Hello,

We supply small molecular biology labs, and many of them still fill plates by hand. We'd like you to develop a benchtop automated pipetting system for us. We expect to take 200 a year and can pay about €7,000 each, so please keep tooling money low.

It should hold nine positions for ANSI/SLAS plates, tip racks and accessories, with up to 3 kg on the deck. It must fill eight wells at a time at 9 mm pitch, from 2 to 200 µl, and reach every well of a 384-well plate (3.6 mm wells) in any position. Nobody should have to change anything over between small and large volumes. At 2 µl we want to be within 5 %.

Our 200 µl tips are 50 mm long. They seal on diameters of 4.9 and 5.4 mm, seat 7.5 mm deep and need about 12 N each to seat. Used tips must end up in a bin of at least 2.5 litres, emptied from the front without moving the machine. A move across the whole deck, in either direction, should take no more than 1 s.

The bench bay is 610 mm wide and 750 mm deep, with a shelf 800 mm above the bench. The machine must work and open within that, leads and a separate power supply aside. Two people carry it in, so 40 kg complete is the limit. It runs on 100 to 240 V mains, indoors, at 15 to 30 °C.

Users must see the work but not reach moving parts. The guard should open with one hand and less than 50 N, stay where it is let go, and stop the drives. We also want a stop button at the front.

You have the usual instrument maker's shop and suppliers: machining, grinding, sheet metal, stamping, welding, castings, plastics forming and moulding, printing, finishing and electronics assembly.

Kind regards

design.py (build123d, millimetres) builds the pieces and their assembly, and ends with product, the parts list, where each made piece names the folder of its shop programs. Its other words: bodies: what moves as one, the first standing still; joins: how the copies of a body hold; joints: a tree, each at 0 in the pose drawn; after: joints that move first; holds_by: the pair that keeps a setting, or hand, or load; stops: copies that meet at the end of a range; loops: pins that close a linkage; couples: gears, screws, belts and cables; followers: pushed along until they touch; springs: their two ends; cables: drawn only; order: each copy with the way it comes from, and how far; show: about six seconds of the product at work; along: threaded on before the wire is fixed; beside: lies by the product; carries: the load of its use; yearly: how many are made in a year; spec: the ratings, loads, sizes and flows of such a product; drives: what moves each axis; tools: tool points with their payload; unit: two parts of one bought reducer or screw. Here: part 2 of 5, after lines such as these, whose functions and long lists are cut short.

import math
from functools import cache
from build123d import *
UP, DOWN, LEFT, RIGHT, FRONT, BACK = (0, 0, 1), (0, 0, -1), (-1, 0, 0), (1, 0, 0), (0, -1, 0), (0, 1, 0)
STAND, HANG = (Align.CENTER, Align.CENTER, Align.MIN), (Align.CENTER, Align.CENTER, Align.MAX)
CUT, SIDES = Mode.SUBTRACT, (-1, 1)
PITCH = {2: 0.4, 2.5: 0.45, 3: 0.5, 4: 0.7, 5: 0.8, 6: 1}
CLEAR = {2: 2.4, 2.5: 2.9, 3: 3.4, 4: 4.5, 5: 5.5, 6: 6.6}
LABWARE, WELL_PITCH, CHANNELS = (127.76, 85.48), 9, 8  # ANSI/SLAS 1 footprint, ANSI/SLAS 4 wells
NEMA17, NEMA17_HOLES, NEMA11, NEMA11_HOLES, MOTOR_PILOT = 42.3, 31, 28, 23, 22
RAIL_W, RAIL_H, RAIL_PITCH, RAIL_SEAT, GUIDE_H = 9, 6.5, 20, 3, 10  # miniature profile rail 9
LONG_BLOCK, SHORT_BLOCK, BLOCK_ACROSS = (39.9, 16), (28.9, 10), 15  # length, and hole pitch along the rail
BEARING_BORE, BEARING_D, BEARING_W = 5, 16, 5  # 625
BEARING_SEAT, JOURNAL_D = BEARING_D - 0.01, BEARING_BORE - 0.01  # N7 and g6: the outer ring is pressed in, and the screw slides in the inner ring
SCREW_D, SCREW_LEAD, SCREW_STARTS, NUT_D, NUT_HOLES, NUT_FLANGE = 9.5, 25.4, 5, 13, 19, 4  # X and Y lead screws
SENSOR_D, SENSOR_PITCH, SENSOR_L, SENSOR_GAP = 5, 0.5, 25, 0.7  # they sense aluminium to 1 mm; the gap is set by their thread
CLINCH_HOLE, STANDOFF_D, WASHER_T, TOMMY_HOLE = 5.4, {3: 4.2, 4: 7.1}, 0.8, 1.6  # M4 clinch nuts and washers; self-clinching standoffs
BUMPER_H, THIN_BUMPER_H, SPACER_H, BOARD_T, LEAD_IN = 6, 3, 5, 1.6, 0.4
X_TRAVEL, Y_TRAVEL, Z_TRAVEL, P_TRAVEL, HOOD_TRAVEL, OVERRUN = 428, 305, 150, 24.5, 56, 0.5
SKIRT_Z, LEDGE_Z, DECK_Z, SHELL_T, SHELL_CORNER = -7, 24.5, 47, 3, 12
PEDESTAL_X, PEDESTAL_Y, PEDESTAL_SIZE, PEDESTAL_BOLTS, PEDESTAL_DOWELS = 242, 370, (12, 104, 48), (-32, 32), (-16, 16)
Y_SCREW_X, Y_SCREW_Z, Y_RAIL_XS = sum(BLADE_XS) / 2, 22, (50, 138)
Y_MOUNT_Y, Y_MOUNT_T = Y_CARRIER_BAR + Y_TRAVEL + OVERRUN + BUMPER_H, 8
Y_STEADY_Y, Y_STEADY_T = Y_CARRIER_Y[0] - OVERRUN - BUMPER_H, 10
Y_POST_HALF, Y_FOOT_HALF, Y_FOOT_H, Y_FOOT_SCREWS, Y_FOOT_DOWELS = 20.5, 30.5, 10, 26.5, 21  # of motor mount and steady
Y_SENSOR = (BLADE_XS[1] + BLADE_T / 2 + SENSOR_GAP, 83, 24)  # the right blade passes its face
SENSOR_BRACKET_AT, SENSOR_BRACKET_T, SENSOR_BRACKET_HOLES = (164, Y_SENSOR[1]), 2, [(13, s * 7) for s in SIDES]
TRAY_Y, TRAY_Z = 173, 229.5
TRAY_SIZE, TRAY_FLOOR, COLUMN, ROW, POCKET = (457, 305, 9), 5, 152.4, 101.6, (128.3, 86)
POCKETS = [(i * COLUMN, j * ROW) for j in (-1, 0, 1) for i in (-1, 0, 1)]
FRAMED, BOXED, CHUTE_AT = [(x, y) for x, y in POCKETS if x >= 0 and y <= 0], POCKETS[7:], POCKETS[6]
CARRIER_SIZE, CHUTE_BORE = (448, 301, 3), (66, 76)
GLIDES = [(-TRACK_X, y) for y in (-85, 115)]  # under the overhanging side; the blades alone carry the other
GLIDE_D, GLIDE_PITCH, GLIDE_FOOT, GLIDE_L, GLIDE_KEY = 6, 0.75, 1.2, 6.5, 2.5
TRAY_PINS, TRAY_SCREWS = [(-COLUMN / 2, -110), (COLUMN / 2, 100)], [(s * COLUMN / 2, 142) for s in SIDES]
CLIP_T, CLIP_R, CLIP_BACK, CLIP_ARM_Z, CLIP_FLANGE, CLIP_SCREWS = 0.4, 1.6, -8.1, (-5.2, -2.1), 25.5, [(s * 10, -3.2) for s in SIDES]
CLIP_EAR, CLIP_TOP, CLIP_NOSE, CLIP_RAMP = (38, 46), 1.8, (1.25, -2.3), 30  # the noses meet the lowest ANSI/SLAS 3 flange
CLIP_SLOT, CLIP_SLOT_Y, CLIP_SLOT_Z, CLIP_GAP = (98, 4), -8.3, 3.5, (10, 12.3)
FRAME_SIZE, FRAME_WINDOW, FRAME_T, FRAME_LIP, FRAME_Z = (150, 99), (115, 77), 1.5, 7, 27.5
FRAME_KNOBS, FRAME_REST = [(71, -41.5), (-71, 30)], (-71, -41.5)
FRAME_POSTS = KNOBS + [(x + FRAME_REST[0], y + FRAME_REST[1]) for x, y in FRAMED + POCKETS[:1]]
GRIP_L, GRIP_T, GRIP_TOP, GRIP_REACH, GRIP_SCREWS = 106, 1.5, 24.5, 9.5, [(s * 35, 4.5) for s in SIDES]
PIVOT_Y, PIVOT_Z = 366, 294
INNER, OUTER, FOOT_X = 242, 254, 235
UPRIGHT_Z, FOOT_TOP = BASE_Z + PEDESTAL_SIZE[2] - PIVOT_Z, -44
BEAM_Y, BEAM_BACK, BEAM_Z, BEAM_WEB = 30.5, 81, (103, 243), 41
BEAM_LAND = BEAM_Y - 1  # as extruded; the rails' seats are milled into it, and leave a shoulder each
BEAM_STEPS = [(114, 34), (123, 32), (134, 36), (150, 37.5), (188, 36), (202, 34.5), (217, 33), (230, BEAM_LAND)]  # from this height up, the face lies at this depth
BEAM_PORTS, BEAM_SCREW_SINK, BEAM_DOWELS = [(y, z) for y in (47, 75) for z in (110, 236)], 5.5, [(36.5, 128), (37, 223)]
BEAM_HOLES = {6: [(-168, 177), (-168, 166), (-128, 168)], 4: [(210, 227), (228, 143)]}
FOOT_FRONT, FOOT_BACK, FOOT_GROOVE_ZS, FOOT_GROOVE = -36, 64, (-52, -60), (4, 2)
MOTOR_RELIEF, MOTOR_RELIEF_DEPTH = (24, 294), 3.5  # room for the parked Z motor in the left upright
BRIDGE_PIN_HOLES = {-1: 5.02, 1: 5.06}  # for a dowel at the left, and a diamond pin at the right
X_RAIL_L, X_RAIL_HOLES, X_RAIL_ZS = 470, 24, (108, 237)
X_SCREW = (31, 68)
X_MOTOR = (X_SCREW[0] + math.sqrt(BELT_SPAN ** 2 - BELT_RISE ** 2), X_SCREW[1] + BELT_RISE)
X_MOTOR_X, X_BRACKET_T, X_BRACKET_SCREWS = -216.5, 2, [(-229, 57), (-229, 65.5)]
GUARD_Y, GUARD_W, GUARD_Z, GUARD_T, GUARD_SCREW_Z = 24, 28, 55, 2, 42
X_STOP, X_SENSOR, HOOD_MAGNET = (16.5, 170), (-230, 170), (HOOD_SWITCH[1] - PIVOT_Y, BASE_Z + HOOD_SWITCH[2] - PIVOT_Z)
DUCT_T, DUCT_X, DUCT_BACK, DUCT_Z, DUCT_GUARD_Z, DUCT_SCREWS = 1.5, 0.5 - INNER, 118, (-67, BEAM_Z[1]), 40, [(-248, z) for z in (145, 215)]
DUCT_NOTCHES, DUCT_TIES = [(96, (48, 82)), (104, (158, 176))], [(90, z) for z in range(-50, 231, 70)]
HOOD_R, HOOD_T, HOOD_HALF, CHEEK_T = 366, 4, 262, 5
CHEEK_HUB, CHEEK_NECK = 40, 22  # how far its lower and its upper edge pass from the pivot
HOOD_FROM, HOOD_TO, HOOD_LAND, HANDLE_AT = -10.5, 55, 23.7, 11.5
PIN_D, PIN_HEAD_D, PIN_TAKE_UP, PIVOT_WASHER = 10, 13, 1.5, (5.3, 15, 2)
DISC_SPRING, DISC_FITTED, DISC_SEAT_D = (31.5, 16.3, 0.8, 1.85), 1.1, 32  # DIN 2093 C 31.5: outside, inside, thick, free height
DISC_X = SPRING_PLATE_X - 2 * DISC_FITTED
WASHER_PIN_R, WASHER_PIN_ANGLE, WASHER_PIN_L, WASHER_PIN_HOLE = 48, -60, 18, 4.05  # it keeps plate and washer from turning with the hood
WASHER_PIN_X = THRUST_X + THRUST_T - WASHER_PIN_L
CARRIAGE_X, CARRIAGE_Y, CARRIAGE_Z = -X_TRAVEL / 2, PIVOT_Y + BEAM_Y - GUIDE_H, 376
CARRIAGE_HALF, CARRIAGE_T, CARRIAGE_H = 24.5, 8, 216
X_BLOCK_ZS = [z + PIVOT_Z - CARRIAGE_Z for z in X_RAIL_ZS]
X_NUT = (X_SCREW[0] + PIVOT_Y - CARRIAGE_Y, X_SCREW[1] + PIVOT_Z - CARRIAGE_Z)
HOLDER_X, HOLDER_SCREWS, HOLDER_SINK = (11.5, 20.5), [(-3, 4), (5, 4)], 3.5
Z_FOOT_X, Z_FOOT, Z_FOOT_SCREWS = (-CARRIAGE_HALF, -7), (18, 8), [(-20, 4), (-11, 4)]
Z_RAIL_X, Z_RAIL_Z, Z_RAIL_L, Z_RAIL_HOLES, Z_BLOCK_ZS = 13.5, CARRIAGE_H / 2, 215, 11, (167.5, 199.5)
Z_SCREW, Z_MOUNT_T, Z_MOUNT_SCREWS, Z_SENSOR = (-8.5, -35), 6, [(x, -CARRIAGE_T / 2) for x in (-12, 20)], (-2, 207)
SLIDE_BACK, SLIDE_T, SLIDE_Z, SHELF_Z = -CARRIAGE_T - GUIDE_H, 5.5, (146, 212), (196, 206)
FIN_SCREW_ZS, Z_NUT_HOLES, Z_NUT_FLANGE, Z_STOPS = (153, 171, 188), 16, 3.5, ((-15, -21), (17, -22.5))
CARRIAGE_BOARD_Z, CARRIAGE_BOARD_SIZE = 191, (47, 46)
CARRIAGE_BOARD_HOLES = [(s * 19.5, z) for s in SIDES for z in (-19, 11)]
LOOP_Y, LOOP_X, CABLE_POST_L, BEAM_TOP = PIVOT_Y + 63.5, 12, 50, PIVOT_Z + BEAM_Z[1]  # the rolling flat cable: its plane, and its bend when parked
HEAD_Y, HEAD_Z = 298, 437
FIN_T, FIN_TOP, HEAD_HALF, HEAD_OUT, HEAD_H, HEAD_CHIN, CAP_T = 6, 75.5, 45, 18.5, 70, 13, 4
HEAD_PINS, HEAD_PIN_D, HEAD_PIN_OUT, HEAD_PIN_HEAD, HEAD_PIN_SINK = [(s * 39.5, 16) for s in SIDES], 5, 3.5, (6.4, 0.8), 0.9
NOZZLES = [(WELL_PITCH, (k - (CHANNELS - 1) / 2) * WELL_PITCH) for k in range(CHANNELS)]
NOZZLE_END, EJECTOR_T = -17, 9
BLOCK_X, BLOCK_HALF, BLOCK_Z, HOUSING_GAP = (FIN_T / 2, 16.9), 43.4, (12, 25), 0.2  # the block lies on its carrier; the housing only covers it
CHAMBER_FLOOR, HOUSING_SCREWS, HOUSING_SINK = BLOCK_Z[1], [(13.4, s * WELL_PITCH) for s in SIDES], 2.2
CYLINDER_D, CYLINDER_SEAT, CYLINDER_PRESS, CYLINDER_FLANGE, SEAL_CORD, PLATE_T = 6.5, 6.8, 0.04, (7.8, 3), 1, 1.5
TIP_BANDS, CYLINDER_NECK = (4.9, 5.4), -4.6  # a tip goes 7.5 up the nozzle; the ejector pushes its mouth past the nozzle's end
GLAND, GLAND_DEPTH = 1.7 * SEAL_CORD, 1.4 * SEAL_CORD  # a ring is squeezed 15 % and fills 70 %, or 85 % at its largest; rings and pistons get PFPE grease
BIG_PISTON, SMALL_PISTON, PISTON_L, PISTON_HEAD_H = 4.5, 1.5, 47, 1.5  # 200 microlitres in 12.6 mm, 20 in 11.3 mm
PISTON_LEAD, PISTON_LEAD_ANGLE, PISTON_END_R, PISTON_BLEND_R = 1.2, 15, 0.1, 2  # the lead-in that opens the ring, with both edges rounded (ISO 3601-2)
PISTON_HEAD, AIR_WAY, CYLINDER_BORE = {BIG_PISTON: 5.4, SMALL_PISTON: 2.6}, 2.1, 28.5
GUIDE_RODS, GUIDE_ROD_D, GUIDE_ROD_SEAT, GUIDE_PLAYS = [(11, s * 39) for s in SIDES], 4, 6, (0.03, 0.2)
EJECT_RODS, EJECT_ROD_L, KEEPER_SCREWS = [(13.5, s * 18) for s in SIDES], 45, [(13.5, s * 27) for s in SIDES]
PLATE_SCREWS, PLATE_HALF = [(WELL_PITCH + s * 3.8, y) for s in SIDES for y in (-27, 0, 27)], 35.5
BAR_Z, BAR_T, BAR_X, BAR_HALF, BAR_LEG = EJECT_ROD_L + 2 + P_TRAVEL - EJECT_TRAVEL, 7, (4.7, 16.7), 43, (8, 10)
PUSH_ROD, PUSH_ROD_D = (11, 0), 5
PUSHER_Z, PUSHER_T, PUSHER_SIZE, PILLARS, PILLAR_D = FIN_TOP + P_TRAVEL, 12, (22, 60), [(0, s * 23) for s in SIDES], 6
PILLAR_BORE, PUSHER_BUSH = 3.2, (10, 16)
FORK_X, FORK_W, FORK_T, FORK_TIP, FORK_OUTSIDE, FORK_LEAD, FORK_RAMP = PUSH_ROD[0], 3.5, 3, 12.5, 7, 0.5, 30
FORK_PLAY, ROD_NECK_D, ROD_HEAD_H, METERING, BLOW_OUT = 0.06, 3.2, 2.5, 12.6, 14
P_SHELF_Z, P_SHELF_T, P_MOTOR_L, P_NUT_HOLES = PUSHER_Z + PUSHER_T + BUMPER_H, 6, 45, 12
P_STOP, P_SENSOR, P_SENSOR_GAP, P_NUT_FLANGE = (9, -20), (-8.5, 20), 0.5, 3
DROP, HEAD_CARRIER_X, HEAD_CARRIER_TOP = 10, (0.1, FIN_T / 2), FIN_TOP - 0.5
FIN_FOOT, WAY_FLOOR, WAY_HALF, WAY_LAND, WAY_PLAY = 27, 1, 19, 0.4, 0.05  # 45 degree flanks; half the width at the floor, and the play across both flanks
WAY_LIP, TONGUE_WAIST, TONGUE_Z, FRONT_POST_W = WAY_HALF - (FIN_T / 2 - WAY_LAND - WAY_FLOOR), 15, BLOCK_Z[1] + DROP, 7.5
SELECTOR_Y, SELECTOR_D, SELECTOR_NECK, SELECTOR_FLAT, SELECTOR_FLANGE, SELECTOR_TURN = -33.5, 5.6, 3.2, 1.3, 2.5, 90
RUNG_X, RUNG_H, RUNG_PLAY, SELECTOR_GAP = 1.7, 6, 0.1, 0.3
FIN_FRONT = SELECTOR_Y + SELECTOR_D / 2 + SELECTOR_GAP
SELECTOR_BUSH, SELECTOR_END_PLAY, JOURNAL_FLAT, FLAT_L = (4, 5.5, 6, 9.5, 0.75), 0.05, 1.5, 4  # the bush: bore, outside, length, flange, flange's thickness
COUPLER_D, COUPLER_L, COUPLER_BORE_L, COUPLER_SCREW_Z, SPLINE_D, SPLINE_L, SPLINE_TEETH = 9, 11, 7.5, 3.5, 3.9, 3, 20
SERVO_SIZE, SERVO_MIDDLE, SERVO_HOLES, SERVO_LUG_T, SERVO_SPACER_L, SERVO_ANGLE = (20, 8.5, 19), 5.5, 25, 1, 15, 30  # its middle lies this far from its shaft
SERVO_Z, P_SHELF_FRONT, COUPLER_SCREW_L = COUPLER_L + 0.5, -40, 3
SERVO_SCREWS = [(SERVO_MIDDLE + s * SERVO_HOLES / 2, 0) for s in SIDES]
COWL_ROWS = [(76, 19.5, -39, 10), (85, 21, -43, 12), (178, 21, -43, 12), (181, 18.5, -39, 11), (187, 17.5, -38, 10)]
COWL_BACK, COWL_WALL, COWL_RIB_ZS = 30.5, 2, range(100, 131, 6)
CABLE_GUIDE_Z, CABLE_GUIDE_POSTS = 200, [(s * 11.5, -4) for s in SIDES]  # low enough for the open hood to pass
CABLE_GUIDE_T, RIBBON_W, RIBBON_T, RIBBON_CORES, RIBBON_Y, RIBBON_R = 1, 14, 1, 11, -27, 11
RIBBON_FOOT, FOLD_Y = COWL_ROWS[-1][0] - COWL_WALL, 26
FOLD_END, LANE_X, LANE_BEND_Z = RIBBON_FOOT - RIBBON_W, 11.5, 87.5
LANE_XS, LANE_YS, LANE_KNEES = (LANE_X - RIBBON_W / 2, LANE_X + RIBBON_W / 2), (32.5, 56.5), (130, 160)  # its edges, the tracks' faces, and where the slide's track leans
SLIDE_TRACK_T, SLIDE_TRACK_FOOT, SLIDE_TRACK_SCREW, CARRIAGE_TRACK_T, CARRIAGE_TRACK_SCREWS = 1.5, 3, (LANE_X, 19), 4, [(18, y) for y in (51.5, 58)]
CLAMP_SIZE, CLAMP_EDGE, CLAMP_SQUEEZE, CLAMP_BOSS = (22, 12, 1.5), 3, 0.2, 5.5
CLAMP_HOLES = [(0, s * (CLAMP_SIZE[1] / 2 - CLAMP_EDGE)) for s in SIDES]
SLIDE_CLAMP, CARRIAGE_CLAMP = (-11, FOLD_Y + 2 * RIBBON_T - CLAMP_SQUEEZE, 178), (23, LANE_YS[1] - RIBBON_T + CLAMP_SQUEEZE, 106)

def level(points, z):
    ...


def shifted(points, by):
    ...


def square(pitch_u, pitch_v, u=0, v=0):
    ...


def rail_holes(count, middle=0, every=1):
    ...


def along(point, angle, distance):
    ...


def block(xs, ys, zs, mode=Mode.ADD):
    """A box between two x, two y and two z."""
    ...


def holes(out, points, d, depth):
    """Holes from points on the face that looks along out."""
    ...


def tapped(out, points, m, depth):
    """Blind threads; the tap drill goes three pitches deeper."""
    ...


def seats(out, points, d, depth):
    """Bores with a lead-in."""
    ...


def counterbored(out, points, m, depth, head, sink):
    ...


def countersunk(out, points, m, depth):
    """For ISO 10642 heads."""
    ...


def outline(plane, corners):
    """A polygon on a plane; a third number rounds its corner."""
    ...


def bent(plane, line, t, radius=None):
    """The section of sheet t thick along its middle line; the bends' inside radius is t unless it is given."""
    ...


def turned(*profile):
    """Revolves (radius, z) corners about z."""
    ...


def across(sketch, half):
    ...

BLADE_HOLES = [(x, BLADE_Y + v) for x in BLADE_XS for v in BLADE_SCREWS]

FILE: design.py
def y_post(t, way):
    """Motor mount and steady alike: dowelled feet that are screwed down from above, and a top that takes the lid's screw."""
    top, y = DECK_Z - SHELL_T, way[1] * t / 2
    right = [(Y_FOOT_HALF, 0), (Y_FOOT_HALF, Y_FOOT_H), (Y_POST_HALF, Y_FOOT_H, 3), (Y_POST_HALF, top, 3)]
    extrude(outline(Plane.XZ, right + [(-x, *rest) for x, *rest in right[::-1]]), t, dir=way)
    holes(UP, [(s * Y_FOOT_SCREWS, y, Y_FOOT_H) for s in SIDES], CLEAR[3], Y_FOOT_H)
    seats(DOWN, [(s * Y_FOOT_DOWELS, y, 0) for s in SIDES], 3.02, 5.5)
    tapped(UP, [(0, y, top)], 3, 6.5)


def make_y_motor_mount():
    with BuildPart() as mount:
        y_post(Y_MOUNT_T, BACK)
        seats(BACK, [(0, Y_MOUNT_T, Y_SCREW_Z)], MOTOR_PILOT + 0.1, Y_MOUNT_T)  # NEMA 17 pilot
        counterbored(FRONT, [(x, 0, z) for x, z in square(NEMA17_HOLES, NEMA17_HOLES, 0, Y_SCREW_Z)], 3, Y_MOUNT_T, 6, 4)
    return mount.part


def make_y_steady():  # carries the screw's free end and the front stop
    with BuildPart() as steady:
        y_post(Y_STEADY_T, FRONT)
        seats(BACK, [(0, 0, Y_SCREW_Z)], BEARING_SEAT, BEARING_W)  # 625 bearing
        holes(BACK, [(0, 0, Y_SCREW_Z)], 12, Y_STEADY_T)
    return steady.part


def make_sensor_bracket():
    t, z = SENSOR_BRACKET_T, Y_SENSOR[2]
    with BuildPart() as bracket:
        across(bent(Plane.XZ, [(t / 2, z + 7), (t / 2, t / 2), (19, t / 2)], t), 12)
        holes(LEFT, [(0, 0, z)], CLEAR[SENSOR_D], t)
        holes(UP, level(SENSOR_BRACKET_HOLES, t), CLEAR[3], t)
    return bracket.part


def make_tray_carrier():
    width, depth, t = CARRIER_SIZE
    with BuildPart() as carrier:
        with BuildSketch():
            RectangleRounded(width, depth, 4)
            with Locations(CHUTE_AT):
                RectangleRounded(CHUTE_BORE[0] + 4, CHUTE_BORE[1] + 4, 8, mode=CUT)
            for x, y, w, h in ((-146, -40, 104, 160), (-20, 0, 76, 240), (118, 0, 48, 240)):
                with Locations((x, y)):
                    RectangleRounded(w, h, 12, mode=CUT)
        extrude(amount=-t)
        countersunk(UP, [(x, y - TRAY_Y, 0) for x, y in BLADE_HOLES], 3, t)
        holes(UP, level(GLIDES, 0), GLIDE_D, t)
        for pin, d in zip(TRAY_PINS, (2.98, 3.03)):  # the dowel is pressed in; the diamond pin is clocked, and set in retaining compound
            holes(UP, [(*pin, 0)], d, t)
        holes(UP, level(TRAY_SCREWS, 0), STANDOFF_D[4], t)
    return carrier.part


def make_glide():  # with the tray off, it is screwed down until it touches the deck's track, and locked; it takes up 1 mm either way
    r, root, relief = GLIDE_D / 2, GLIDE_D / 2 - 0.7 * GLIDE_PITCH, GLIDE_FOOT + 1.2
    with BuildPart() as glide:
        turned((0, 0), (5.5, 0), (6, 0.5), (6, GLIDE_FOOT), (root, GLIDE_FOOT), (root, relief), (r, relief), (r, GLIDE_L - r + root), (root, GLIDE_L), (0, GLIDE_L))
        key_socket(GLIDE_KEY, GLIDE_L, GLIDE_L)
    return glide.part


CLIP_PLACES = [(x, y - POCKET[1] / 2) for x, y in POCKETS]
CLIP_HOLES = [(x + u, y + v) for x, y in CLIP_PLACES for u, v in CLIP_SCREWS]
CLIP_SLOTS = shifted(CLIP_PLACES, (0, CLIP_SLOT_Y))
CLIP_GAPS = [(x + s * sum(CLIP_EAR) / 2, y + (CLIP_GAP[1] - CLIP_SLOT[1]) / 2) for x, y in CLIP_SLOTS for s in SIDES]


def make_tray(spring_seats=True):
    width, depth, t = TRAY_SIZE
    with BuildSketch() as pocket:  # for the ANSI/SLAS 1 footprint
        Rectangle(*POCKET)
        with GridLocations(POCKET[0] - 4, POCKET[1] - 4, 2, 2):  # corner reliefs
            Circle(4)
        with Locations(*[(s * u, POCKET[1] / 2 - 1) for s in SIDES for u in (40, 52)]):  # scallops between the locating pads
            SlotOverall(9, 7)
    with BuildPart() as tray:
        with BuildSketch():
            RectangleRounded(width, depth, 3)
            with Locations(CHUTE_AT):
                RectangleRounded(*CHUTE_BORE, 6, mode=CUT)
        extrude(amount=t)
        with BuildSketch(Plane.XY.offset(TRAY_FLOOR)):
            with Locations(*POCKETS):
                add(pocket.sketch)
        extrude(amount=t, mode=CUT)
        if spring_seats:
            with BuildSketch(Plane.XY.offset(CLIP_SLOT_Z)):
                with Locations(*CLIP_SLOTS):
                    SlotOverall(*CLIP_SLOT)
                with Locations(*CLIP_GAPS):
                    RectangleRounded(*CLIP_GAP, 3)
            extrude(amount=t, mode=CUT)
        tapped(UP, level(CLIP_HOLES, t), 2, 5.5)
        holes(DOWN, level(GLIDES, 0), GLIDE_D + 2, 2.5)  # room for the glides' stems
        holes(UP, level(FRAME_POSTS, t), 3, t)
        seats(DOWN, level(TRAY_PINS, 0), 3.05, t)
        counterbored(DOWN, level(TRAY_SCREWS, 0), 4, t, STANDOFF_D[4] + 0.5, 5.5)  # room for the carrier's standoffs
        for s in SIDES:
            tapped((s, 0, 0), [(s * width / 2, y, z) for y, z in GRIP_SCREWS], 3, 6)
    return tray.part


def make_labware_spring():
    """A strip on edge, hung on the pocket's front rim. A plate that is set down cams its two ears aside, and they push its flange against the pads."""
    (low, high), (inner, outer), t = CLIP_ARM_Z, CLIP_EAR, CLIP_T
    crest = CLIP_NOSE[0] - (CLIP_TOP - CLIP_NOSE[1]) * math.tan(math.radians(CLIP_RAMP))
    ear = [(CLIP_BACK, low), (CLIP_BACK, CLIP_TOP), (crest, CLIP_TOP), CLIP_NOSE, along(CLIP_NOSE, -90 - CLIP_RAMP / 2, 2)]
    arm = [(outer, low), (outer, -CLIP_R), (inner, -CLIP_R), (inner, high, t), (CLIP_FLANGE, high, t), (CLIP_FLANGE, -CLIP_R)]
    with BuildPart() as spring:
        across(outline(Plane.XZ.offset(-CLIP_BACK), arm + [(-x, *rest) for x, *rest in arm[::-1]]), t / 2)
        across(bent(Plane.YZ, [(CLIP_BACK, low), (CLIP_BACK, t / 2), (-0.6, t / 2)], t, CLIP_R), CLIP_FLANGE)
        for s in SIDES:
            across(bent(Plane.YZ.offset(s * (inner + outer) / 2), ear, t, CLIP_R), (outer - inner) / 2)
        holes(UP, level(CLIP_SCREWS, t), CLEAR[2], t)
        holes(FRONT, [(x, CLIP_BACK - t / 2, (low + high) / 2) for x in (-22, 0, 22)], 1.4, t)
    return spring.part


def make_tray_grip():
    with BuildPart() as grip:
        across(bent(Plane.XZ, [(GRIP_T / 2, 0.5), (GRIP_T / 2, GRIP_TOP - GRIP_T / 2), (GRIP_REACH, GRIP_TOP - GRIP_T / 2)], GRIP_T), GRIP_L / 2)
        holes(LEFT, [(0, y, z) for y, z in GRIP_SCREWS], CLEAR[3], GRIP_T)
    return grip.part


def make_hold_down_frame():
    y, low = (FRAME_SIZE[1] - FRAME_T) / 2, FRAME_T - FRAME_LIP
    with BuildPart() as frame:
        across(bent(Plane.YZ, [(-y, low), (-y, FRAME_T / 2), (y, FRAME_T / 2), (y, low)], FRAME_T), FRAME_SIZE[0] / 2)
        with BuildSketch():
            RectangleRounded(*FRAME_WINDOW, 1.5)
        extrude(amount=FRAME_T, mode=CUT)
        holes(UP, level(FRAME_KNOBS, FRAME_T), CLEAR[3], FRAME_T)
    return frame.part


def stud(d, length, m, thread):
    """A round pillar on z = 0, with a threaded end below it and a relief at the shoulder."""
    root = m / 2 - 0.7 * PITCH[m]
    turned((0, -thread), (root, -thread), (m / 2, m / 2 - root - thread), (m / 2, -1), (root, -1), (root, 0), (d / 2, 0), (d / 2, length - 0.3), (d / 2 - 0.3, length), (0, length))


def make_frame_post():
    length = FRAME_Z - TRAY_SIZE[2]
    with BuildPart() as post:
        stud(6, length, 3, 7)
        tapped(UP, [(0, 0, length)], 3, 7)
        holes(FRONT, [(0, -3, length / 4)], TOMMY_HOLE, 6)
    return post.part


def make_tip_chute():
    plate, step, top = 12.5, 51, 96.5
    with BuildPart() as chute:
        for size, z0, z1 in ((LABWARE, 0, plate), ((68, 80), plate, step), ((71.5, 84), step, top)):
            with BuildSketch(Plane.XY.offset(z0)):
                RectangleRounded(*size, 3)
            extrude(amount=z1 - z0)
        for size, z in (((64, 76), 0), ((64, 76), step + 2), ((67.5, 80), step + 6), ((67.5, 80), top)):
            with BuildSketch(Plane.XY.offset(z)):
                RectangleRounded(*size, 2)
        loft(ruled=True, mode=CUT)
        for s in SIDES:  # cored from below
            block((s * 35, s * (LABWARE[0] / 2 - 2)), (2 - LABWARE[1] / 2, LABWARE[1] / 2 - 2), (0, plate - 2), CUT)
    return chute.part


# ---------------------------------------------------------------- bridge

def hood_point(angle, radius):
    """On the hood's circle: 0 degrees is straight ahead of the pivot, 90 straight above it."""
    return along((0, 0), 180 - angle, radius)


def hub_touch(point, radius, turn):
    """Where a tangent from the point meets a circle about the pivot."""
    return along((0, 0), math.degrees(math.atan2(point[1], point[0]) + turn * math.acos(radius / math.hypot(*point))), radius)


HOOD_STOP_D = 8  # the open hood's cheeks lean on these buffers
OPEN_EDGE = 180 - HOOD_TO - HOOD_TRAVEL - math.degrees(math.acos(CHEEK_NECK / (HOOD_R - HOOD_T)))
HOOD_STOP = along(along((0, 0), OPEN_EDGE, CHEEK_NECK + HOOD_STOP_D / 2), OPEN_EDGE + 90, 150)
WASHER_PIN = along((0, 0), WASHER_PIN_ANGLE, WASHER_PIN_R)

def upright(s, grooves=FOOT_GROOVE_ZS):
    """The left (-1) or right (1) upright."""
    inward, outward = (-s, 0, 0), (s, 0, 0)
    with BuildPart() as plate:
        with BuildSketch(Plane.YZ.offset(s * OUTER)) as side:
            with BuildLine():
                ThreePointArc((-57, UPRIGHT_Z), (-74, 0), (-60, 72))
                ThreePointArc((-60, 72), (-30, 210), (-21, 352))
                Polyline((-21, 352), (58, 348), (62, 306), (BEAM_BACK, 252), (BEAM_BACK, 98), (47, 86), (47, 56), (32, -12), (42, FOOT_TOP), (FOOT_BACK, FOOT_TOP), (FOOT_BACK, UPRIGHT_Z), (-57, UPRIGHT_Z))
            make_face()
            for corner in ((-21, 352), (58, 348), (62, 306), (BEAM_BACK, 252), (BEAM_BACK, 98), (47, 86), (47, 56), (32, -12), (42, FOOT_TOP), (-60, 72)):
                fillet(side.vertices().sort_by_distance((*corner, 0))[0], 8)
        extrude(amount=OUTER - FOOT_X, dir=inward)
        extrude(outline(Plane.YZ.offset(s * INNER), [(-90, UPRIGHT_Z), (FOOT_FRONT, UPRIGHT_Z), (FOOT_FRONT, FOOT_TOP), (90, FOOT_TOP), (90, 360), (-90, 360)]), INNER - FOOT_X, dir=inward, mode=CUT)
        for z in grooves:
            block((s * FOOT_X, s * (FOOT_X + FOOT_GROOVE[1])), (FOOT_FRONT, FOOT_BACK), (z - FOOT_GROOVE[0] / 2, z + FOOT_GROOVE[0] / 2), CUT)
        holes(outward, [(s * OUTER, 0, 0)], DISC_SEAT_D, OUTER - DISC_X)  # guides the disc springs' rims
        holes(outward, [(s * OUTER, 0, 0)], PIN_D, OUTER - INNER)  # for the hood's pin, H7
        seats(inward, [(s * INNER, *X_SCREW)], BEARING_SEAT, BEARING_W)  # 625 bearing
        holes(inward, [(s * INNER, *X_SCREW)], 12, BEARING_W + 2)
        tapped(inward, [(s * INNER, GUARD_Y, GUARD_SCREW_Z)], 3, 7)
        counterbored(outward, [(s * OUTER, *p) for p in BEAM_PORTS], 5, OUTER - INNER, 9, BEAM_SCREW_SINK)
        seats(inward, [(s * INNER, *p) for p in BEAM_DOWELS], 4.02, 5.5)
        seats(outward, [(s * OUTER, *WASHER_PIN)], 3.98, OUTER - WASHER_PIN_X + 0.5)
        holes(outward, [(s * OUTER, *HOOD_STOP)], 4, OUTER - INNER)
        if s < 0:
            y, z = MOTOR_RELIEF
            extrude(outline(Plane.YZ.offset(-INNER), [(-90, z), (y, z, 8.5), (y, 360), (-90, 360)]), MOTOR_RELIEF_DEPTH, dir=outward, mode=CUT)
            tapped(BACK, [(x, BEAM_BACK, z) for x, z in DUCT_SCREWS], 3, 6)
        else:
            holes(inward, [(s * INNER, *X_SCREW)], CLEAR[BEARING_BORE], OUTER - INNER)  # the screw's end slides into this
        tapped(DOWN, [(s * PEDESTAL_X, PEDESTAL_Y - PIVOT_Y + v, UPRIGHT_Z) for v in PEDESTAL_BOLTS], 6, 13)
        seats(DOWN, [(s * PEDESTAL_X, PEDESTAL_Y - PIVOT_Y, UPRIGHT_Z)], BRIDGE_PIN_HOLES[s], 7)
    return plate.part


def make_left_upright():
    return upright(-1)


def make_right_upright():
    return upright(1)


def beam_section():
    """The extrusion: a stepped web with two rail lands, open behind, with four screw bosses."""
    (low, high), depth, front = BEAM_Z, BEAM_LAND, []
    for z, y in BEAM_STEPS:
        front += [(depth, z), (y, z)]
        depth = y
    with BuildSketch(Plane.YZ) as section:
        Polygon(*[(BEAM_LAND, low), *front, (BEAM_LAND, high), (BEAM_BACK, high), (BEAM_BACK, high - 5), (BEAM_WEB, high - 5), (BEAM_WEB, low + 5), (BEAM_BACK, low + 5), (BEAM_BACK, low)][::-1], align=None)
        with Locations(*BEAM_PORTS):
            Rectangle(12, 10)
    return section.sketch


X_RAIL_SCREWS = [(x, z) for z in X_RAIL_ZS for x in rail_holes(X_RAIL_HOLES)]
X_SHOULDER_ZS = [z - s * RAIL_W / 2 for z, s in zip(X_RAIL_ZS, SIDES)]


def make_beam():
    with BuildPart() as beam:
        across(beam_section(), INNER)
        for zs in zip(X_SHOULDER_ZS, BEAM_Z):
            block((-INNER, INNER), (BEAM_LAND, BEAM_Y), zs, CUT)
        tapped(FRONT, [(x, BEAM_Y, z) for x, z in X_RAIL_SCREWS], 3, 6)
        for d, points in BEAM_HOLES.items():
            holes(FRONT, [(x, BEAM_Y, z) for x, z in points], d, BEAM_WEB - BEAM_Y)
        holes(FRONT, [(X_SENSOR[0], BEAM_Y, X_SENSOR[1])], SENSOR_D, BEAM_WEB - BEAM_Y)
        holes(DOWN, level(X_BRACKET_SCREWS, BEAM_Z[0]), 3, 5)
        for s in SIDES:
            tapped((s, 0, 0), [(s * INNER, *p) for p in BEAM_PORTS], 5, 15)
            seats((s, 0, 0), [(s * INNER, *p) for p in BEAM_DOWELS], 3.98, 5)
    return beam.part


def make_harness_duct():  # the leads are laid into it from the side and tied; it keeps them from the tray's grip
    t, (low, high), edge = DUCT_T, DUCT_Z, 1 - OUTER
    x, front, back = DUCT_X - t / 2, BEAM_BACK + t / 2, DUCT_BACK - t / 2
    with BuildPart() as duct:
        extrude(bent(Plane.XY.offset(low), [(edge, front), (x, front), (x, back), (edge, back)], t), high - low)
        block((edge, DUCT_X), (DUCT_BACK - 3 * t, DUCT_BACK), (DUCT_GUARD_Z, high), CUT)
        with BuildSketch(Plane.YZ.offset(DUCT_X)):
            for y, (z0, z1) in DUCT_NOTCHES:
                with Locations((DUCT_BACK, (z0 + z1) / 2)):
                    RectangleRounded(2 * (DUCT_BACK - y), z1 - z0, 4)
            with Locations(*DUCT_TIES):
                SlotOverall(6, 2.5, rotation=90)
        extrude(amount=-t, mode=CUT)
        holes(FRONT, [(u, BEAM_BACK, z) for u, z in DUCT_SCREWS], CLEAR[3], t)
    return duct.part


def make_x_motor_bracket():
    t, (y, z) = X_BRACKET_T, X_MOTOR
    x, top = X_MOTOR_X - t / 2, BEAM_Z[0] - t / 2
    with BuildPart() as bracket:
        across(bent(Plane.XZ.offset(-y + 2), [(x, z - 22), (x, top), (1 - INNER, top)], t), 24)
        holes(RIGHT, [(X_MOTOR_X, y, z)], MOTOR_PILOT + 0.3, t)  # NEMA 17 pilot
        holes(RIGHT, [(X_MOTOR_X, *p) for p in square(NEMA17_HOLES, NEMA17_HOLES, y, z)], CLEAR[3], t)
        with BuildSketch(Plane.XY.offset(BEAM_Z[0])):  # the slots tension the belt
            with Locations(*X_BRACKET_SCREWS):
                SlotOverall(5.4, CLEAR[3], rotation=90)
        extrude(amount=-t, mode=CUT)
    return bracket.part


def make_screw_guard():
    x, z = INNER - GUARD_T / 2, GUARD_Z - GUARD_T / 2
    with BuildPart() as guard:
        across(bent(Plane.XZ, [(-x, GUARD_SCREW_Z - 6), (-x, z), (x, z), (x, GUARD_SCREW_Z - 6)], GUARD_T), GUARD_W / 2)
        holes(RIGHT, [(INNER, 0, GUARD_SCREW_Z)], CLEAR[3], 2 * INNER)
    return guard.part


# ---------------------------------------------------------------- carriage and slide

X_BLOCK_SCREWS = [p for z in X_BLOCK_ZS for p in square(LONG_BLOCK[1], BLOCK_ACROSS, 0, z)]
Z_BLOCK_SCREWS = [p for z in Z_BLOCK_ZS for p in square(BLOCK_ACROSS, SHORT_BLOCK[1], Z_RAIL_X, z)]
Z_NUT_SCREWS = [along(Z_SCREW, 45 + 90 * k, Z_NUT_HOLES / 2) for k in range(4)]
Z_MOTOR_SCREWS = square(NEMA17_HOLES, NEMA17_HOLES, *Z_SCREW)


def make_carriage_plate():
    with BuildPart() as plate:
        block((-CARRIAGE_HALF, CARRIAGE_HALF), (-CARRIAGE_T, 0), (0, CARRIAGE_H))
        counterbored(FRONT, [(x, -CARRIAGE_T, z) for x, z in X_BLOCK_SCREWS], 3, CARRIAGE_T, 6, 4.5)
        holes(FRONT, [(Z_RAIL_X, -CARRIAGE_T, z) for z in rail_holes(Z_RAIL_HOLES, Z_RAIL_Z)], 3, CARRIAGE_T)
        holes(FRONT, [(x, -CARRIAGE_T, CARRIAGE_BOARD_Z + z) for x, z in CARRIAGE_BOARD_HOLES], 3, CARRIAGE_T)
        counterbored(FRONT, [(x, -CARRIAGE_T, z) for x, z in HOLDER_SCREWS], 3, CARRIAGE_T, 6, HOLDER_SINK)
        holes(FRONT, [(x, -CARRIAGE_T, z) for x, z in Z_FOOT_SCREWS], 3, CARRIAGE_T)
        holes(FRONT, [(Z_SENSOR[0], -CARRIAGE_T, Z_SENSOR[1])], SENSOR_D, CARRIAGE_T)
        tapped(UP, level(Z_MOUNT_SCREWS, CARRIAGE_H), 4, 7.5)
    return plate.part


def make_x_nut_holder():
    (y, z), (left, right), lug = X_NUT, HOLDER_X, (10, 11)
    with BuildPart() as holder:
        extrude(outline(Plane.YZ.offset(right), [(y - 14, z - 10, 7), (y + 14, z - 10, 7), (y + 14, z + 10, 7), (lug[0], z + 10, 3.5), (lug[0], lug[1]), (0, lug[1]), (0, z + 10, 4), (y - 14, z + 6, 3)]), right - left, dir=LEFT)
        block((HOLDER_SCREWS[0][0] - 4.5, left), (0, lug[0]), (0, lug[1]))
        holes(LEFT, [(left, y, z)], SCREW_D + 1, right - left)
        holes(LEFT, [(left, y + s * NUT_HOLES / 2, z) for s in SIDES], 3, right - left)
        holes(FRONT, [(u, 0, v) for u, v in HOLDER_SCREWS], 3, lug[0])
    return holder.part


def make_z_foot():
    with BuildPart() as foot:
        block(Z_FOOT_X, (-CARRIAGE_T - Z_FOOT[0], -CARRIAGE_T), (0, Z_FOOT[1]))
        holes(BACK, [(x, -CARRIAGE_T, z) for x, z in Z_FOOT_SCREWS], CLEAR[3], Z_FOOT[0])
    return foot.part


def make_cable_post():  # holds one corner of the carriage board, and leads the rolling flat cable
    with BuildPart() as post:
        stud(6, CABLE_POST_L, 3, 12)
        holes(FRONT, [(0, -3, CABLE_POST_L / 3)], TOMMY_HOLE, 6)
    return post.part


def make_z_motor_mount():
    (x, y), half = Z_SCREW, 21
    with BuildPart() as mount:
        extrude(outline(Plane.XY, [(x - half, y - half, 4), (x + half, y - half, 4), (CARRIAGE_HALF, y, 4), (CARRIAGE_HALF, 0), (x - half, 0)]), Z_MOUNT_T)
        seats(UP, [(x, y, Z_MOUNT_T)], MOTOR_PILOT + 0.1, Z_MOUNT_T)  # NEMA 17 pilot
        counterbored(DOWN, level(Z_MOTOR_SCREWS, 0), 3, Z_MOUNT_T, 6.2, 2)
        holes(DOWN, level(Z_MOUNT_SCREWS, 0), CLEAR[4], Z_MOUNT_T)
        holes(DOWN, level(shifted(CARRIAGE_TRACK_SCREWS, (0, HEAD_Y - CARRIAGE_Y)), 0), CLEAR[3], Z_MOUNT_T)
    return mount.part


def make_z_slide():
    (x, y), (low, high), front = Z_SCREW, SLIDE_Z, SLIDE_BACK - SLIDE_T
    tail, stop = Z_FOOT_X[1] + 1, Z_FOOT[1] + THIN_BUMPER_H + Z_TRAVEL  # the tail passes the foot; the step beside it lands on the bumper
    with BuildPart() as slide:
        extrude(outline(Plane.XZ.offset(-SLIDE_BACK), [(x - 11, stop), (tail, stop, 3.5), (tail, low), (CARRIAGE_HALF, low), (CARRIAGE_HALF, high), (x - 11, high)]), SLIDE_T, dir=FRONT)
        block((x - 11, x + 11), (y - 11.5, front), SHELF_Z)
        holes(BACK, [(u, SLIDE_BACK, z) for u, z in Z_BLOCK_SCREWS], CLEAR[3], SLIDE_T)
        countersunk(BACK, [(0, SLIDE_BACK, z) for z in FIN_SCREW_ZS], 3, SLIDE_T)
        seats(UP, [(x, y, SHELF_Z[1])], 10.4, SHELF_Z[1] - SHELF_Z[0])
        holes(UP, level(Z_NUT_SCREWS, SHELF_Z[1]), 3, SHELF_Z[1] - SHELF_Z[0])
    return slide.part


def make_head_fin():
    """The plate between the two heads. Their carriers slide in its greased ways."""
    back, lift = CARRIAGE_Y + SLIDE_BACK - SLIDE_T - HEAD_Y, CARRIAGE_Z - HEAD_Z
    low, high = SLIDE_Z[0] + lift, SHELF_Z[0] + lift - 1
    with BuildPart() as fin:
        across(outline(Plane.YZ, [(FIN_FRONT, FIN_FOOT), (HEAD_HALF, FIN_FOOT), (HEAD_HALF, low, 5), (back, low), (back, high),
                                  (COWL_BACK + 2.5, high, 3), (COWL_BACK + 2.5, FIN_TOP, 3.5), (FIN_FRONT, FIN_TOP)]), FIN_T / 2)
        for s in SIDES:
            way = [(s * WAY_FLOOR, WAY_HALF), (s * (FIN_T / 2 - WAY_LAND), WAY_LIP), (s * FIN_T / 2, WAY_LIP)]
            extrude(outline(Plane.XY, way + [(x, -y) for x, y in way[::-1]]), FIN_TOP, dir=UP, mode=CUT)
        tapped(UP, level(PILLARS, FIN_TOP), 3, 8)
        tapped(BACK, [(0, back, z + lift) for z in FIN_SCREW_ZS], 3, 8)
    return fin.part


def make_right_carrier():
    """Its foot takes a head, its tongue slides in the fin, and its front post reaches back to the selector with a rung."""
    (inner, outer), top, foot, post = HEAD_CARRIER_X, HEAD_CARRIER_TOP, BLOCK_Z[1], FRONT_POST_W - HEAD_HALF
    rung_root, rung_end = SELECTOR_Y - SELECTOR_D / 2 - SELECTOR_GAP, SELECTOR_Y + SELECTOR_D / 2 - SELECTOR_GAP
    flank, edge = WAY_HALF - WAY_PLAY / 2, WAY_HALF - WAY_LAND
    tongue = [(TONGUE_WAIST, foot, 3), (TONGUE_WAIST, TONGUE_Z, 3), (edge, TONGUE_Z), (edge, top, 1)]
    with BuildPart() as carrier:
        extrude(outline(Plane.YZ.offset(inner), [(4 - HEAD_HALF, 0.5), (HEAD_HALF - 4, 0.5), (HEAD_HALF, HEAD_CHIN), (HEAD_HALF, foot), *tongue, *((-y, *rest) for y, *rest in tongue[::-1]),
                                                 (post, foot, 3), (post, top - RUNG_H, 1.5), (rung_end, top - RUNG_H), (rung_end, top), (-HEAD_HALF, top), (-HEAD_HALF, HEAD_CHIN)]), outer - inner, dir=RIGHT)
        # Behind the post, the tongue and the rung are thinned, and the tongue's flanks bevelled
        block((inner, WAY_FLOOR), (-WAY_HALF, WAY_HALF), (foot, top), CUT)
        block((inner, RUNG_X), (rung_root, rung_end), (top - 2 * RUNG_H, top), CUT)
        for s in SIDES:
            extrude(outline(Plane.XY.offset(top), [(WAY_FLOOR, s * flank), (outer, s * flank), (outer, s * (flank + WAY_FLOOR - outer))]), top - TONGUE_Z + 3, dir=DOWN, mode=CUT)
        holes(LEFT, [(inner, *p) for p in HEAD_PINS], HEAD_PIN_D, outer - inner)
        holes(LEFT, [(inner, *p) for p in HEAD_PINS], HEAD_PIN_HEAD[0] + 0.2, HEAD_PIN_SINK)
    return carrier.part


def make_left_carrier():
    with BuildPart() as carrier:
        add(mirror(make_right_carrier(), Plane.YZ, mode=Mode.PRIVATE))
    return carrier.part


def make_head_pin():
    """Pressed through a carrier up to its head; it locates a head and takes its thumb screw."""
    (head_d, head_h), r, length = HEAD_PIN_HEAD, HEAD_PIN_D / 2 + 0.01, HEAD_CARRIER_X[1] + HEAD_PIN_OUT - HEAD_CARRIER_X[0] - HEAD_PIN_SINK
    with BuildPart() as pin:
        turned((0, -head_h), (head_d / 2, -head_h), (head_d / 2, 0), (r, 0), (r, length - 0.7), (r - 0.4, length), (0, length))
        holes(UP, [(0, 0, length)], 3, length + head_h)
    return pin.part


LOCK_Z, COUPLER_Z = (HEAD_CARRIER_TOP - DROP + RUNG_PLAY, HEAD_CARRIER_TOP - RUNG_H - RUNG_PLAY), P_SHELF_Z + P_SHELF_T + SELECTOR_END_PLAY
SELECTOR_FLATS = [(SELECTOR_FLAT, sum(LOCK_Z) / 2), (JOURNAL_FLAT, COUPLER_Z + COUPLER_SCREW_Z)]


def make_selector():  # it hangs in the plunger shelf; its body and its end flange are the carriers' stops
    r, journal = SELECTOR_D / 2, SELECTOR_BUSH[0] / 2 - 0.015
    flange, shoulder, top = HEAD_CARRIER_TOP - DROP - RUNG_H, P_SHELF_Z - SELECTOR_BUSH[4], P_SHELF_Z + P_SHELF_T + COUPLER_BORE_L - 0.5
    low = flange - SELECTOR_FLANGE
    with BuildPart() as selector:
        turned((0, low), (r - 0.3, low), (r, low + 0.3), (r, shoulder), (journal, shoulder), (journal, top - LEAD_IN), (journal - LEAD_IN, top), (0, top))
        for start, end in ((flange, LOCK_Z[0]), (LOCK_Z[1], HEAD_CARRIER_TOP)):
            add(ring(SELECTOR_NECK, SELECTOR_D + 1, end - start, start), mode=CUT)
        for flat, z in SELECTOR_FLATS:
            block((-r, r), (-r, -flat), (z - FLAT_L / 2, z + FLAT_L / 2), CUT)
    return selector.part


def make_pillar():  # a guide tube, clamped by the screw that passes through it
    r, length = PILLAR_D / 2, P_SHELF_Z - FIN_TOP
    with BuildPart() as pillar:
        turned((PILLAR_BORE / 2, 0), (r - 0.3, 0), (r, 0.3), (r, length - 0.3), (r - 0.3, length), (PILLAR_BORE / 2, length))
    return pillar.part


def make_pusher():  # its forks move both heads' push rods; their ramps lead them into the necks as a head is put on
    flat = FORK_TIP - FORK_LEAD / math.tan(math.radians(FORK_RAMP))
    fork = [(flat, 0), (FORK_TIP, FORK_LEAD), (FORK_TIP, FORK_T - FORK_LEAD), (flat, FORK_T)]
    with BuildPart() as pusher:
        with BuildSketch():
            RectangleRounded(*PUSHER_SIZE, 4)
        extrude(amount=PUSHER_T)
        across(outline(Plane.XZ, fork + [(-x, z) for x, z in fork[::-1]]), FORK_OUTSIDE / 2)
        with BuildSketch():
            with Locations(*[(s * (FORK_X + FORK_TIP) / 2, 0) for s in SIDES]):
                SlotCenterToCenter(FORK_TIP - FORK_X, FORK_W)
        extrude(amount=PUSHER_T, mode=CUT)
        holes(UP, [(s * FORK_X, 0, PUSHER_T) for s in SIDES], FORK_OUTSIDE, PUSHER_T - FORK_T)
        seats(UP, level(PILLARS, PUSHER_T), PUSHER_BUSH[0] - 0.02, PUSHER_T)
        holes(UP, [(0, 0, PUSHER_T)], 8.2, PUSHER_T)
        tapped(UP, [(0, s * P_NUT_HOLES / 2, PUSHER_T) for s in SIDES], 2, 6)
    return pusher.part


P_MOTOR_SCREWS, P_SHELF_HALF = square(NEMA11_HOLES, NEMA11_HOLES), COWL_ROWS[1][1] - COWL_WALL


def make_plunger_shelf():
    with BuildPart() as shelf:
        extrude(outline(Plane.XY, [(s * P_SHELF_HALF, y, radius) for y, radius, sides in ((P_SHELF_FRONT, 10, SIDES), (PUSHER_SIZE[1] / 2, 4, SIDES[::-1])) for s in sides]), P_SHELF_T)
        seats(DOWN, [(0, SELECTOR_Y, 0)], SELECTOR_BUSH[1] - 0.02, P_SHELF_T)
        holes(DOWN, [(*along((0, SELECTOR_Y), SERVO_ANGLE, x), 0) for x, _ in SERVO_SCREWS], 2, P_SHELF_T)
        seats(UP, [(0, 0, P_SHELF_T)], MOTOR_PILOT + 0.1, P_SHELF_T)  # NEMA 11 pilot
        counterbored(DOWN, level(P_MOTOR_SCREWS, 0), 2.5, P_SHELF_T, 5.2, 2.7)
        holes(DOWN, level(PILLARS, 0), CLEAR[3], P_SHELF_T)
        holes(DOWN, [(*P_SENSOR, 0)], SENSOR_D, P_SHELF_T)
        holes(DOWN, [(*SLIDE_TRACK_SCREW, 0)], 3, P_SHELF_T)
        for s in SIDES:
            tapped((s, 0, 0), [(s * P_SHELF_HALF, 0, P_SHELF_T / 2)], 2.5, 4.8)
    return shelf.part


def cowl_section(z, half, front, radius, inset=0, back=COWL_BACK):
    return outline(Plane.XY.offset(z), [(inset - half, front + inset, radius - inset), (half - inset, front + inset, radius - inset), (half - inset, back), (inset - half, back)])


def make_head_cowl():
    top, (_, half, front, radius) = COWL_ROWS[-1][0], COWL_ROWS[1]
    room = [*COWL_ROWS[:2], *((z - COWL_WALL, *rest) for z, *rest in COWL_ROWS[2:])]
    with BuildPart() as cowl:
        loft([cowl_section(*row) for row in COWL_ROWS], ruled=True)
        for z in COWL_RIB_ZS:  # grip ribs round the two front corners
            loft([cowl_section(z + rise, half, front, radius, inset, front + 20) for rise, inset in ((-1.5, 0.2), (-0.5, -0.9), (0.5, -0.9), (1.5, 0.2))], ruled=True)
        block((-5, 5), (front - 2, front), (COWL_RIB_ZS[0] - 3, COWL_RIB_ZS[-1] + 3), CUT)
        loft([cowl_section(*row, COWL_WALL, COWL_BACK + 1) for row in room], ruled=True, mode=CUT)
        with Locations(*level(CABLE_GUIDE_POSTS, top)):
            Cylinder(2.5, CABLE_GUIDE_Z - top, align=STAND)
        holes(UP, level(CABLE_GUIDE_POSTS, CABLE_GUIDE_Z), 1.7, 8)
        block((-RIBBON_W / 2 - 0.5, RIBBON_W / 2 + 0.5), (RIBBON_Y - 2, COWL_BACK), (top - COWL_WALL, top), CUT)  # open behind, so that it comes off past the ribbon
        holes(RIGHT, [(half, 0, P_SHELF_Z + P_SHELF_T / 2)], CLEAR[2.5], 2 * half)
    return cowl.part


def make_cable_guide():
    t, half = CABLE_GUIDE_T, 16
    with BuildPart() as guide:
        extrude(bent(Plane.XZ.offset(-4), [(-half, -9), (-half, t / 2), (half, t / 2), (half, -9)], t), 40, dir=FRONT)
        holes(UP, level(CABLE_GUIDE_POSTS, t), 2.4, t)
    return guide.part


LANE_TOP = CARRIAGE_Z + CARRIAGE_H - HEAD_Z
RIBBON_CLAMPS = [Location(Plane(at, x_dir=x, z_dir=out)) for at, x, out in ((SLIDE_CLAMP, RIGHT, BACK), (CARRIAGE_CLAMP, LEFT, FRONT))]


def clamp_boss(place):
    """The clamp is screwed down on it, beside the ribbon."""
    with Locations(place):
        Box(2 * CLAMP_EDGE, CLAMP_SIZE[1], CLAMP_BOSS, align=HANG)
        with Locations(*CLAMP_HOLES):
            Cylinder(0.85, CLAMP_BOSS, align=HANG, mode=CUT)


def make_slide_track():  # backs the loop's moving leg; it stands on the plunger shelf, and a lip at the shelf's edge squares it
    (left, right), t, shelf, lip = LANE_XS, SLIDE_TRACK_T, P_SHELF_Z + P_SHELF_T, PUSHER_SIZE[1] / 2
    face = [(LANE_YS[0], LANE_BEND_Z - 4), (LANE_YS[0], LANE_KNEES[0]), (FOLD_Y, LANE_KNEES[1]), (FOLD_Y, FOLD_END)]
    heel, top, foot = SLIDE_CLAMP[0] - CLAMP_EDGE, SLIDE_CLAMP[2] + CLAMP_SIZE[1] / 2, shelf + SLIDE_TRACK_FOOT
    with BuildPart() as track:
        extrude(outline(Plane.YZ.offset(left), face + [(y - t, z) for y, z in face[::-1]]), RIBBON_W, dir=RIGHT)
        extrude(outline(Plane.XZ.offset(-FOLD_Y), [(left, LANE_KNEES[1]), (right, LANE_KNEES[1]), (right, FOLD_END), (right + FOLD_END - top, top), (heel, top), (heel, FOLD_END)]), t, dir=FRONT)
        extrude(outline(Plane.YZ.offset(right), [(SLIDE_TRACK_SCREW[1], foot), (LANE_YS[0], foot), *face[1:3], (FOLD_Y - t, LANE_KNEES[1])]), t, dir=LEFT)  # a rib
        block(LANE_XS, (NEMA11 / 2 + 1, LANE_YS[0]), (shelf, foot))
        block(LANE_XS, (lip, LANE_YS[0]), (P_SHELF_Z, shelf))
        holes(UP, [(*SLIDE_TRACK_SCREW, foot)], CLEAR[3], SLIDE_TRACK_FOOT)
        clamp_boss(RIBBON_CLAMPS[0])
    return track.part


def make_carriage_track():  # hangs under the Z motor's mount, and backs the loop's fixed leg; its fence keeps the loop from the right upright
    (left, right), face, (_, clamp_y, clamp_z), half = LANE_XS, LANE_YS[1], CARRIAGE_CLAMP, CLAMP_SIZE[1] / 2 + 0.5
    low, back, fence, front, foot = LANE_BEND_Z - Z_TRAVEL / 2, face + CARRIAGE_TRACK_T, (right + 1, right + 3.5), HEAD_HALF + 2, 9
    with BuildPart() as track:
        block((left, fence[1]), (face, back), (low, LANE_TOP))
        block(fence, (front, face), (low, LANE_TOP))
        block(fence, (front, clamp_y), (clamp_z - half, clamp_z + half), CUT)
        block((2 * CARRIAGE_TRACK_SCREWS[0][0] - fence[1], fence[1]), (front, back), (LANE_TOP - foot, LANE_TOP))
        holes(UP, level(CARRIAGE_TRACK_SCREWS, LANE_TOP), 2.3, foot)
        clamp_boss(RIBBON_CLAMPS[1])
    return track.part


def make_ribbon_clamp():
    length, width, t = CLAMP_SIZE
    with BuildPart() as clamp:
        with BuildSketch():
            with Locations((length / 2 - CLAMP_EDGE, 0)):
                RectangleRounded(length, width, 1.5)
        extrude(amount=t)
        holes(UP, level(CLAMP_HOLES, t), 2.4, t)
    return clamp.part


# ---------------------------------------------------------------- pipette heads

def head_plan(z, xs, half, radius=1.5):
    """Square toward the fin, rounded outside."""
    return outline(Plane.XY.offset(z), [(xs[0], -half), (xs[1], -half, radius), (xs[1], half, radius), (xs[0], half)])


def head_section(z, inset_x=0, inset_y=0):
    return head_plan(z, (FIN_T / 2 + HOUSING_GAP, HEAD_OUT - inset_x), HEAD_HALF - inset_y, 3)

def make_cylinder_block():
    """Holds the eight cylinders and both guide rods in reamed holes, and is clamped on a carrier's pins."""
    low, high = BLOCK_Z
    with BuildPart() as body:
        extrude(head_plan(low, BLOCK_X, BLOCK_HALF), high - low)
        holes(UP, level(NOZZLES, high), CYLINDER_SEAT, high - low)
        holes(UP, level(NOZZLES, high), CYLINDER_FLANGE[0] + 0.2, CYLINDER_FLANGE[1])
        holes(UP, level(EJECT_RODS, high), 3.1, high - low)
        seats(UP, level(GUIDE_RODS, high), GUIDE_ROD_D - 0.02, GUIDE_ROD_SEAT)
        tapped(UP, level(PLATE_SCREWS, high), 2, 5.5)
        tapped(DOWN, level(HOUSING_SCREWS, low), 2, 7)
        holes(LEFT, [(BLOCK_X[0], *p) for p in HEAD_PINS], CLEAR[3], BLOCK_X[1])
        seats(LEFT, [(BLOCK_X[0], *p) for p in HEAD_PINS], HEAD_PIN_D + 0.07, HEAD_PIN_OUT + 0.5)
    return body.part


def make_head_housing():
    """Open toward the fin, so that the pistons are seen as they enter their seals."""
    with BuildPart() as housing:
        loft([head_section(0, 2, 4), head_section(HEAD_CHIN), head_section(HEAD_H)], ruled=True)
        extrude(head_plan(BLOCK_Z[0], (0, BLOCK_X[1] + 0.1), BLOCK_HALF + 0.1), HEAD_H, mode=CUT)
        holes(DOWN, level(NOZZLES, 0), CYLINDER_D + 0.5, BLOCK_Z[0])
        holes(DOWN, level(EJECT_RODS, 0), 3.6, BLOCK_Z[0])
        counterbored(DOWN, level(HOUSING_SCREWS, 0), 2, BLOCK_Z[0], 4.2, HOUSING_SINK)
        holes(RIGHT, [(HEAD_OUT, *p) for p in HEAD_PINS], 6.4, HEAD_OUT)  # the thumb screws' collars bear on the block
    return housing.part


def make_head_cap():
    """It is the pistons' upper stop; its apron closes the housing."""
    with BuildPart() as cap:
        loft([head_section(0), head_section(CAP_T - 1), head_section(CAP_T, 1, 1)], ruled=True)
        block((FIN_T / 2 + HOUSING_GAP, BAR_X[0] - 0.3), (-BAR_HALF, BAR_HALF), (CHAMBER_FLOOR + 4 - HEAD_H, 0))
        counterbored(UP, level(GUIDE_RODS, CAP_T), 2.5, CAP_T, 5.4, 1.6)
        holes(UP, [(*PUSH_ROD, CAP_T)], PUSH_ROD_D + 0.5, CAP_T)
        holes(DOWN, level(KEEPER_SCREWS, 0), 4.8, 2)
    return cap.part


def cylinder(piston):
    """One channel: seal seat, bore, and a nozzle whose two bands grip and seal a 200 microlitre tip."""
    end, neck, seat = (z - CHAMBER_FLOOR for z in (NOZZLE_END, CYLINDER_NECK, BLOCK_Z[0]))
    lower, upper, shank_r, seat_r, flange_r = (d / 2 for d in (*TIP_BANDS, CYLINDER_D, CYLINDER_SEAT + CYLINDER_PRESS, CYLINDER_FLANGE[0]))
    with BuildPart() as tube:
        turned((0, end), (2, end), (lower, end + 1), (lower, end + 4.5), (upper, end + 5.5), (upper, neck - 0.6), (shank_r, neck),
               (shank_r, seat), (seat_r, seat + 1), (seat_r, -CYLINDER_FLANGE[1]), (flange_r, -CYLINDER_FLANGE[1]), (flange_r, 0), (0, 0))
        holes(UP, [(0, 0, 0)], AIR_WAY, -end)
        if piston > AIR_WAY:
            holes(UP, [(0, 0, 0)], piston + 0.2, CYLINDER_BORE)
        holes(UP, [(0, 0, 0)], piston + GLAND, GLAND_DEPTH)
    return tube.part


def make_cylinder_200():
    return cylinder(BIG_PISTON)


def make_cylinder_20():
    return cylinder(SMALL_PISTON)


def headed_piston(d):
    nose = d / 2 - PISTON_LEAD * math.tan(math.radians(PISTON_LEAD_ANGLE))
    with BuildPart() as piston:
        turned((0, -PISTON_L), (nose, -PISTON_L, PISTON_END_R), (d / 2, PISTON_LEAD - PISTON_L, PISTON_BLEND_R), (d / 2, -PISTON_HEAD_H),
               (PISTON_HEAD[d] / 2, -PISTON_HEAD_H), (PISTON_HEAD[d] / 2, 0), (0, 0))
    return piston.part


def make_piston_200():
    return headed_piston(BIG_PISTON)


def make_piston_20():
    return headed_piston(SMALL_PISTON)


def seal_plate(piston):
    """Closes the glands, and takes the push of the tips to screws on both sides of the row."""
    with BuildPart() as plate:
        extrude(head_plan(0, (BLOCK_X[0] + 0.1, BAR_X[1]), PLATE_HALF), PLATE_T)
        seats(UP, level(NOZZLES, PLATE_T), piston + 0.3, PLATE_T)
        holes(UP, level(EJECT_RODS, PLATE_T), 3.3, PLATE_T)
        holes(UP, level(PLATE_SCREWS, PLATE_T), CLEAR[2], PLATE_T)
    return plate.part


def make_seal_plate_200():
    return seal_plate(BIG_PISTON)


def make_seal_plate_20():
    return seal_plate(SMALL_PISTON)


def piston_bar(piston):
    """The pistons go in one by one and find their seals; then the keeper nips their heads. The legs keep it from rocking."""
    leg, drop = BAR_LEG
    with BuildPart() as bar:
        extrude(head_plan(-drop, BAR_X, BAR_HALF), drop + BAR_T)
        block(BAR_X, (leg - BAR_HALF, BAR_HALF - leg), (-drop, 0), CUT)
        holes(UP, level(NOZZLES, BAR_T), piston + 0.1, BAR_T)
        holes(UP, level(NOZZLES, BAR_T), PISTON_HEAD[piston] + 0.2, PISTON_HEAD_H - 0.03)
        for rod, play in zip(GUIDE_RODS, GUIDE_PLAYS):  # one rod guides it; the other only keeps it from turning
            holes(UP, [(*rod, BAR_T)], GUIDE_ROD_D + play, drop + BAR_T)
        holes(UP, level(KEEPER_SCREWS, BAR_T), 2, BAR_T)
        holes(UP, [(*PUSH_ROD, BAR_T)], 3, BAR_T)
    return bar.part


def make_piston_bar_200():
    return piston_bar(BIG_PISTON)


def make_piston_bar_20():
    return piston_bar(SMALL_PISTON)


def make_piston_keeper():
    with BuildPart() as keeper:
        extrude(head_plan(0, BAR_X, PLATE_HALF), PLATE_T)
        holes(UP, level(KEEPER_SCREWS, PLATE_T), CLEAR[2], PLATE_T)
        holes(UP, [(*PUSH_ROD, PLATE_T)], 3.2, PLATE_T)
    return keeper.part


def make_push_rod():
    shoulder, neck = PUSHER_Z - BAR_Z - BAR_T - PLATE_T, FORK_T + FORK_PLAY
    with BuildPart() as rod:
        stud(PUSH_ROD_D, shoulder + neck + ROD_HEAD_H, 3, 7)
        add(ring(ROD_NECK_D, PUSH_ROD_D + 1, neck, shoulder), mode=CUT)
        holes(FRONT, [(0, -PUSH_ROD_D / 2, shoulder - 8)], TOMMY_HOLE, PUSH_ROD_D)
    return rod.part


def make_guide_rod():
    """Pressed into the block; it guides the piston bar, and carries the cap."""
    r, low, high = GUIDE_ROD_D / 2, -GUIDE_ROD_SEAT, HEAD_H - CHAMBER_FLOOR
    with BuildPart() as rod:
        turned((0, low), (r - 0.3, low), (r, low + 0.8), (r, high - 0.3), (r - 0.3, high), (0, high))
        tapped(UP, [(0, 0, high)], 2.5, 5)
    return rod.part


EJECTOR_X, EJECTOR_HALF, EJECTOR_BEVEL, EJECTOR_STEP = (0.4, 16.5), 40, 3, 0.6
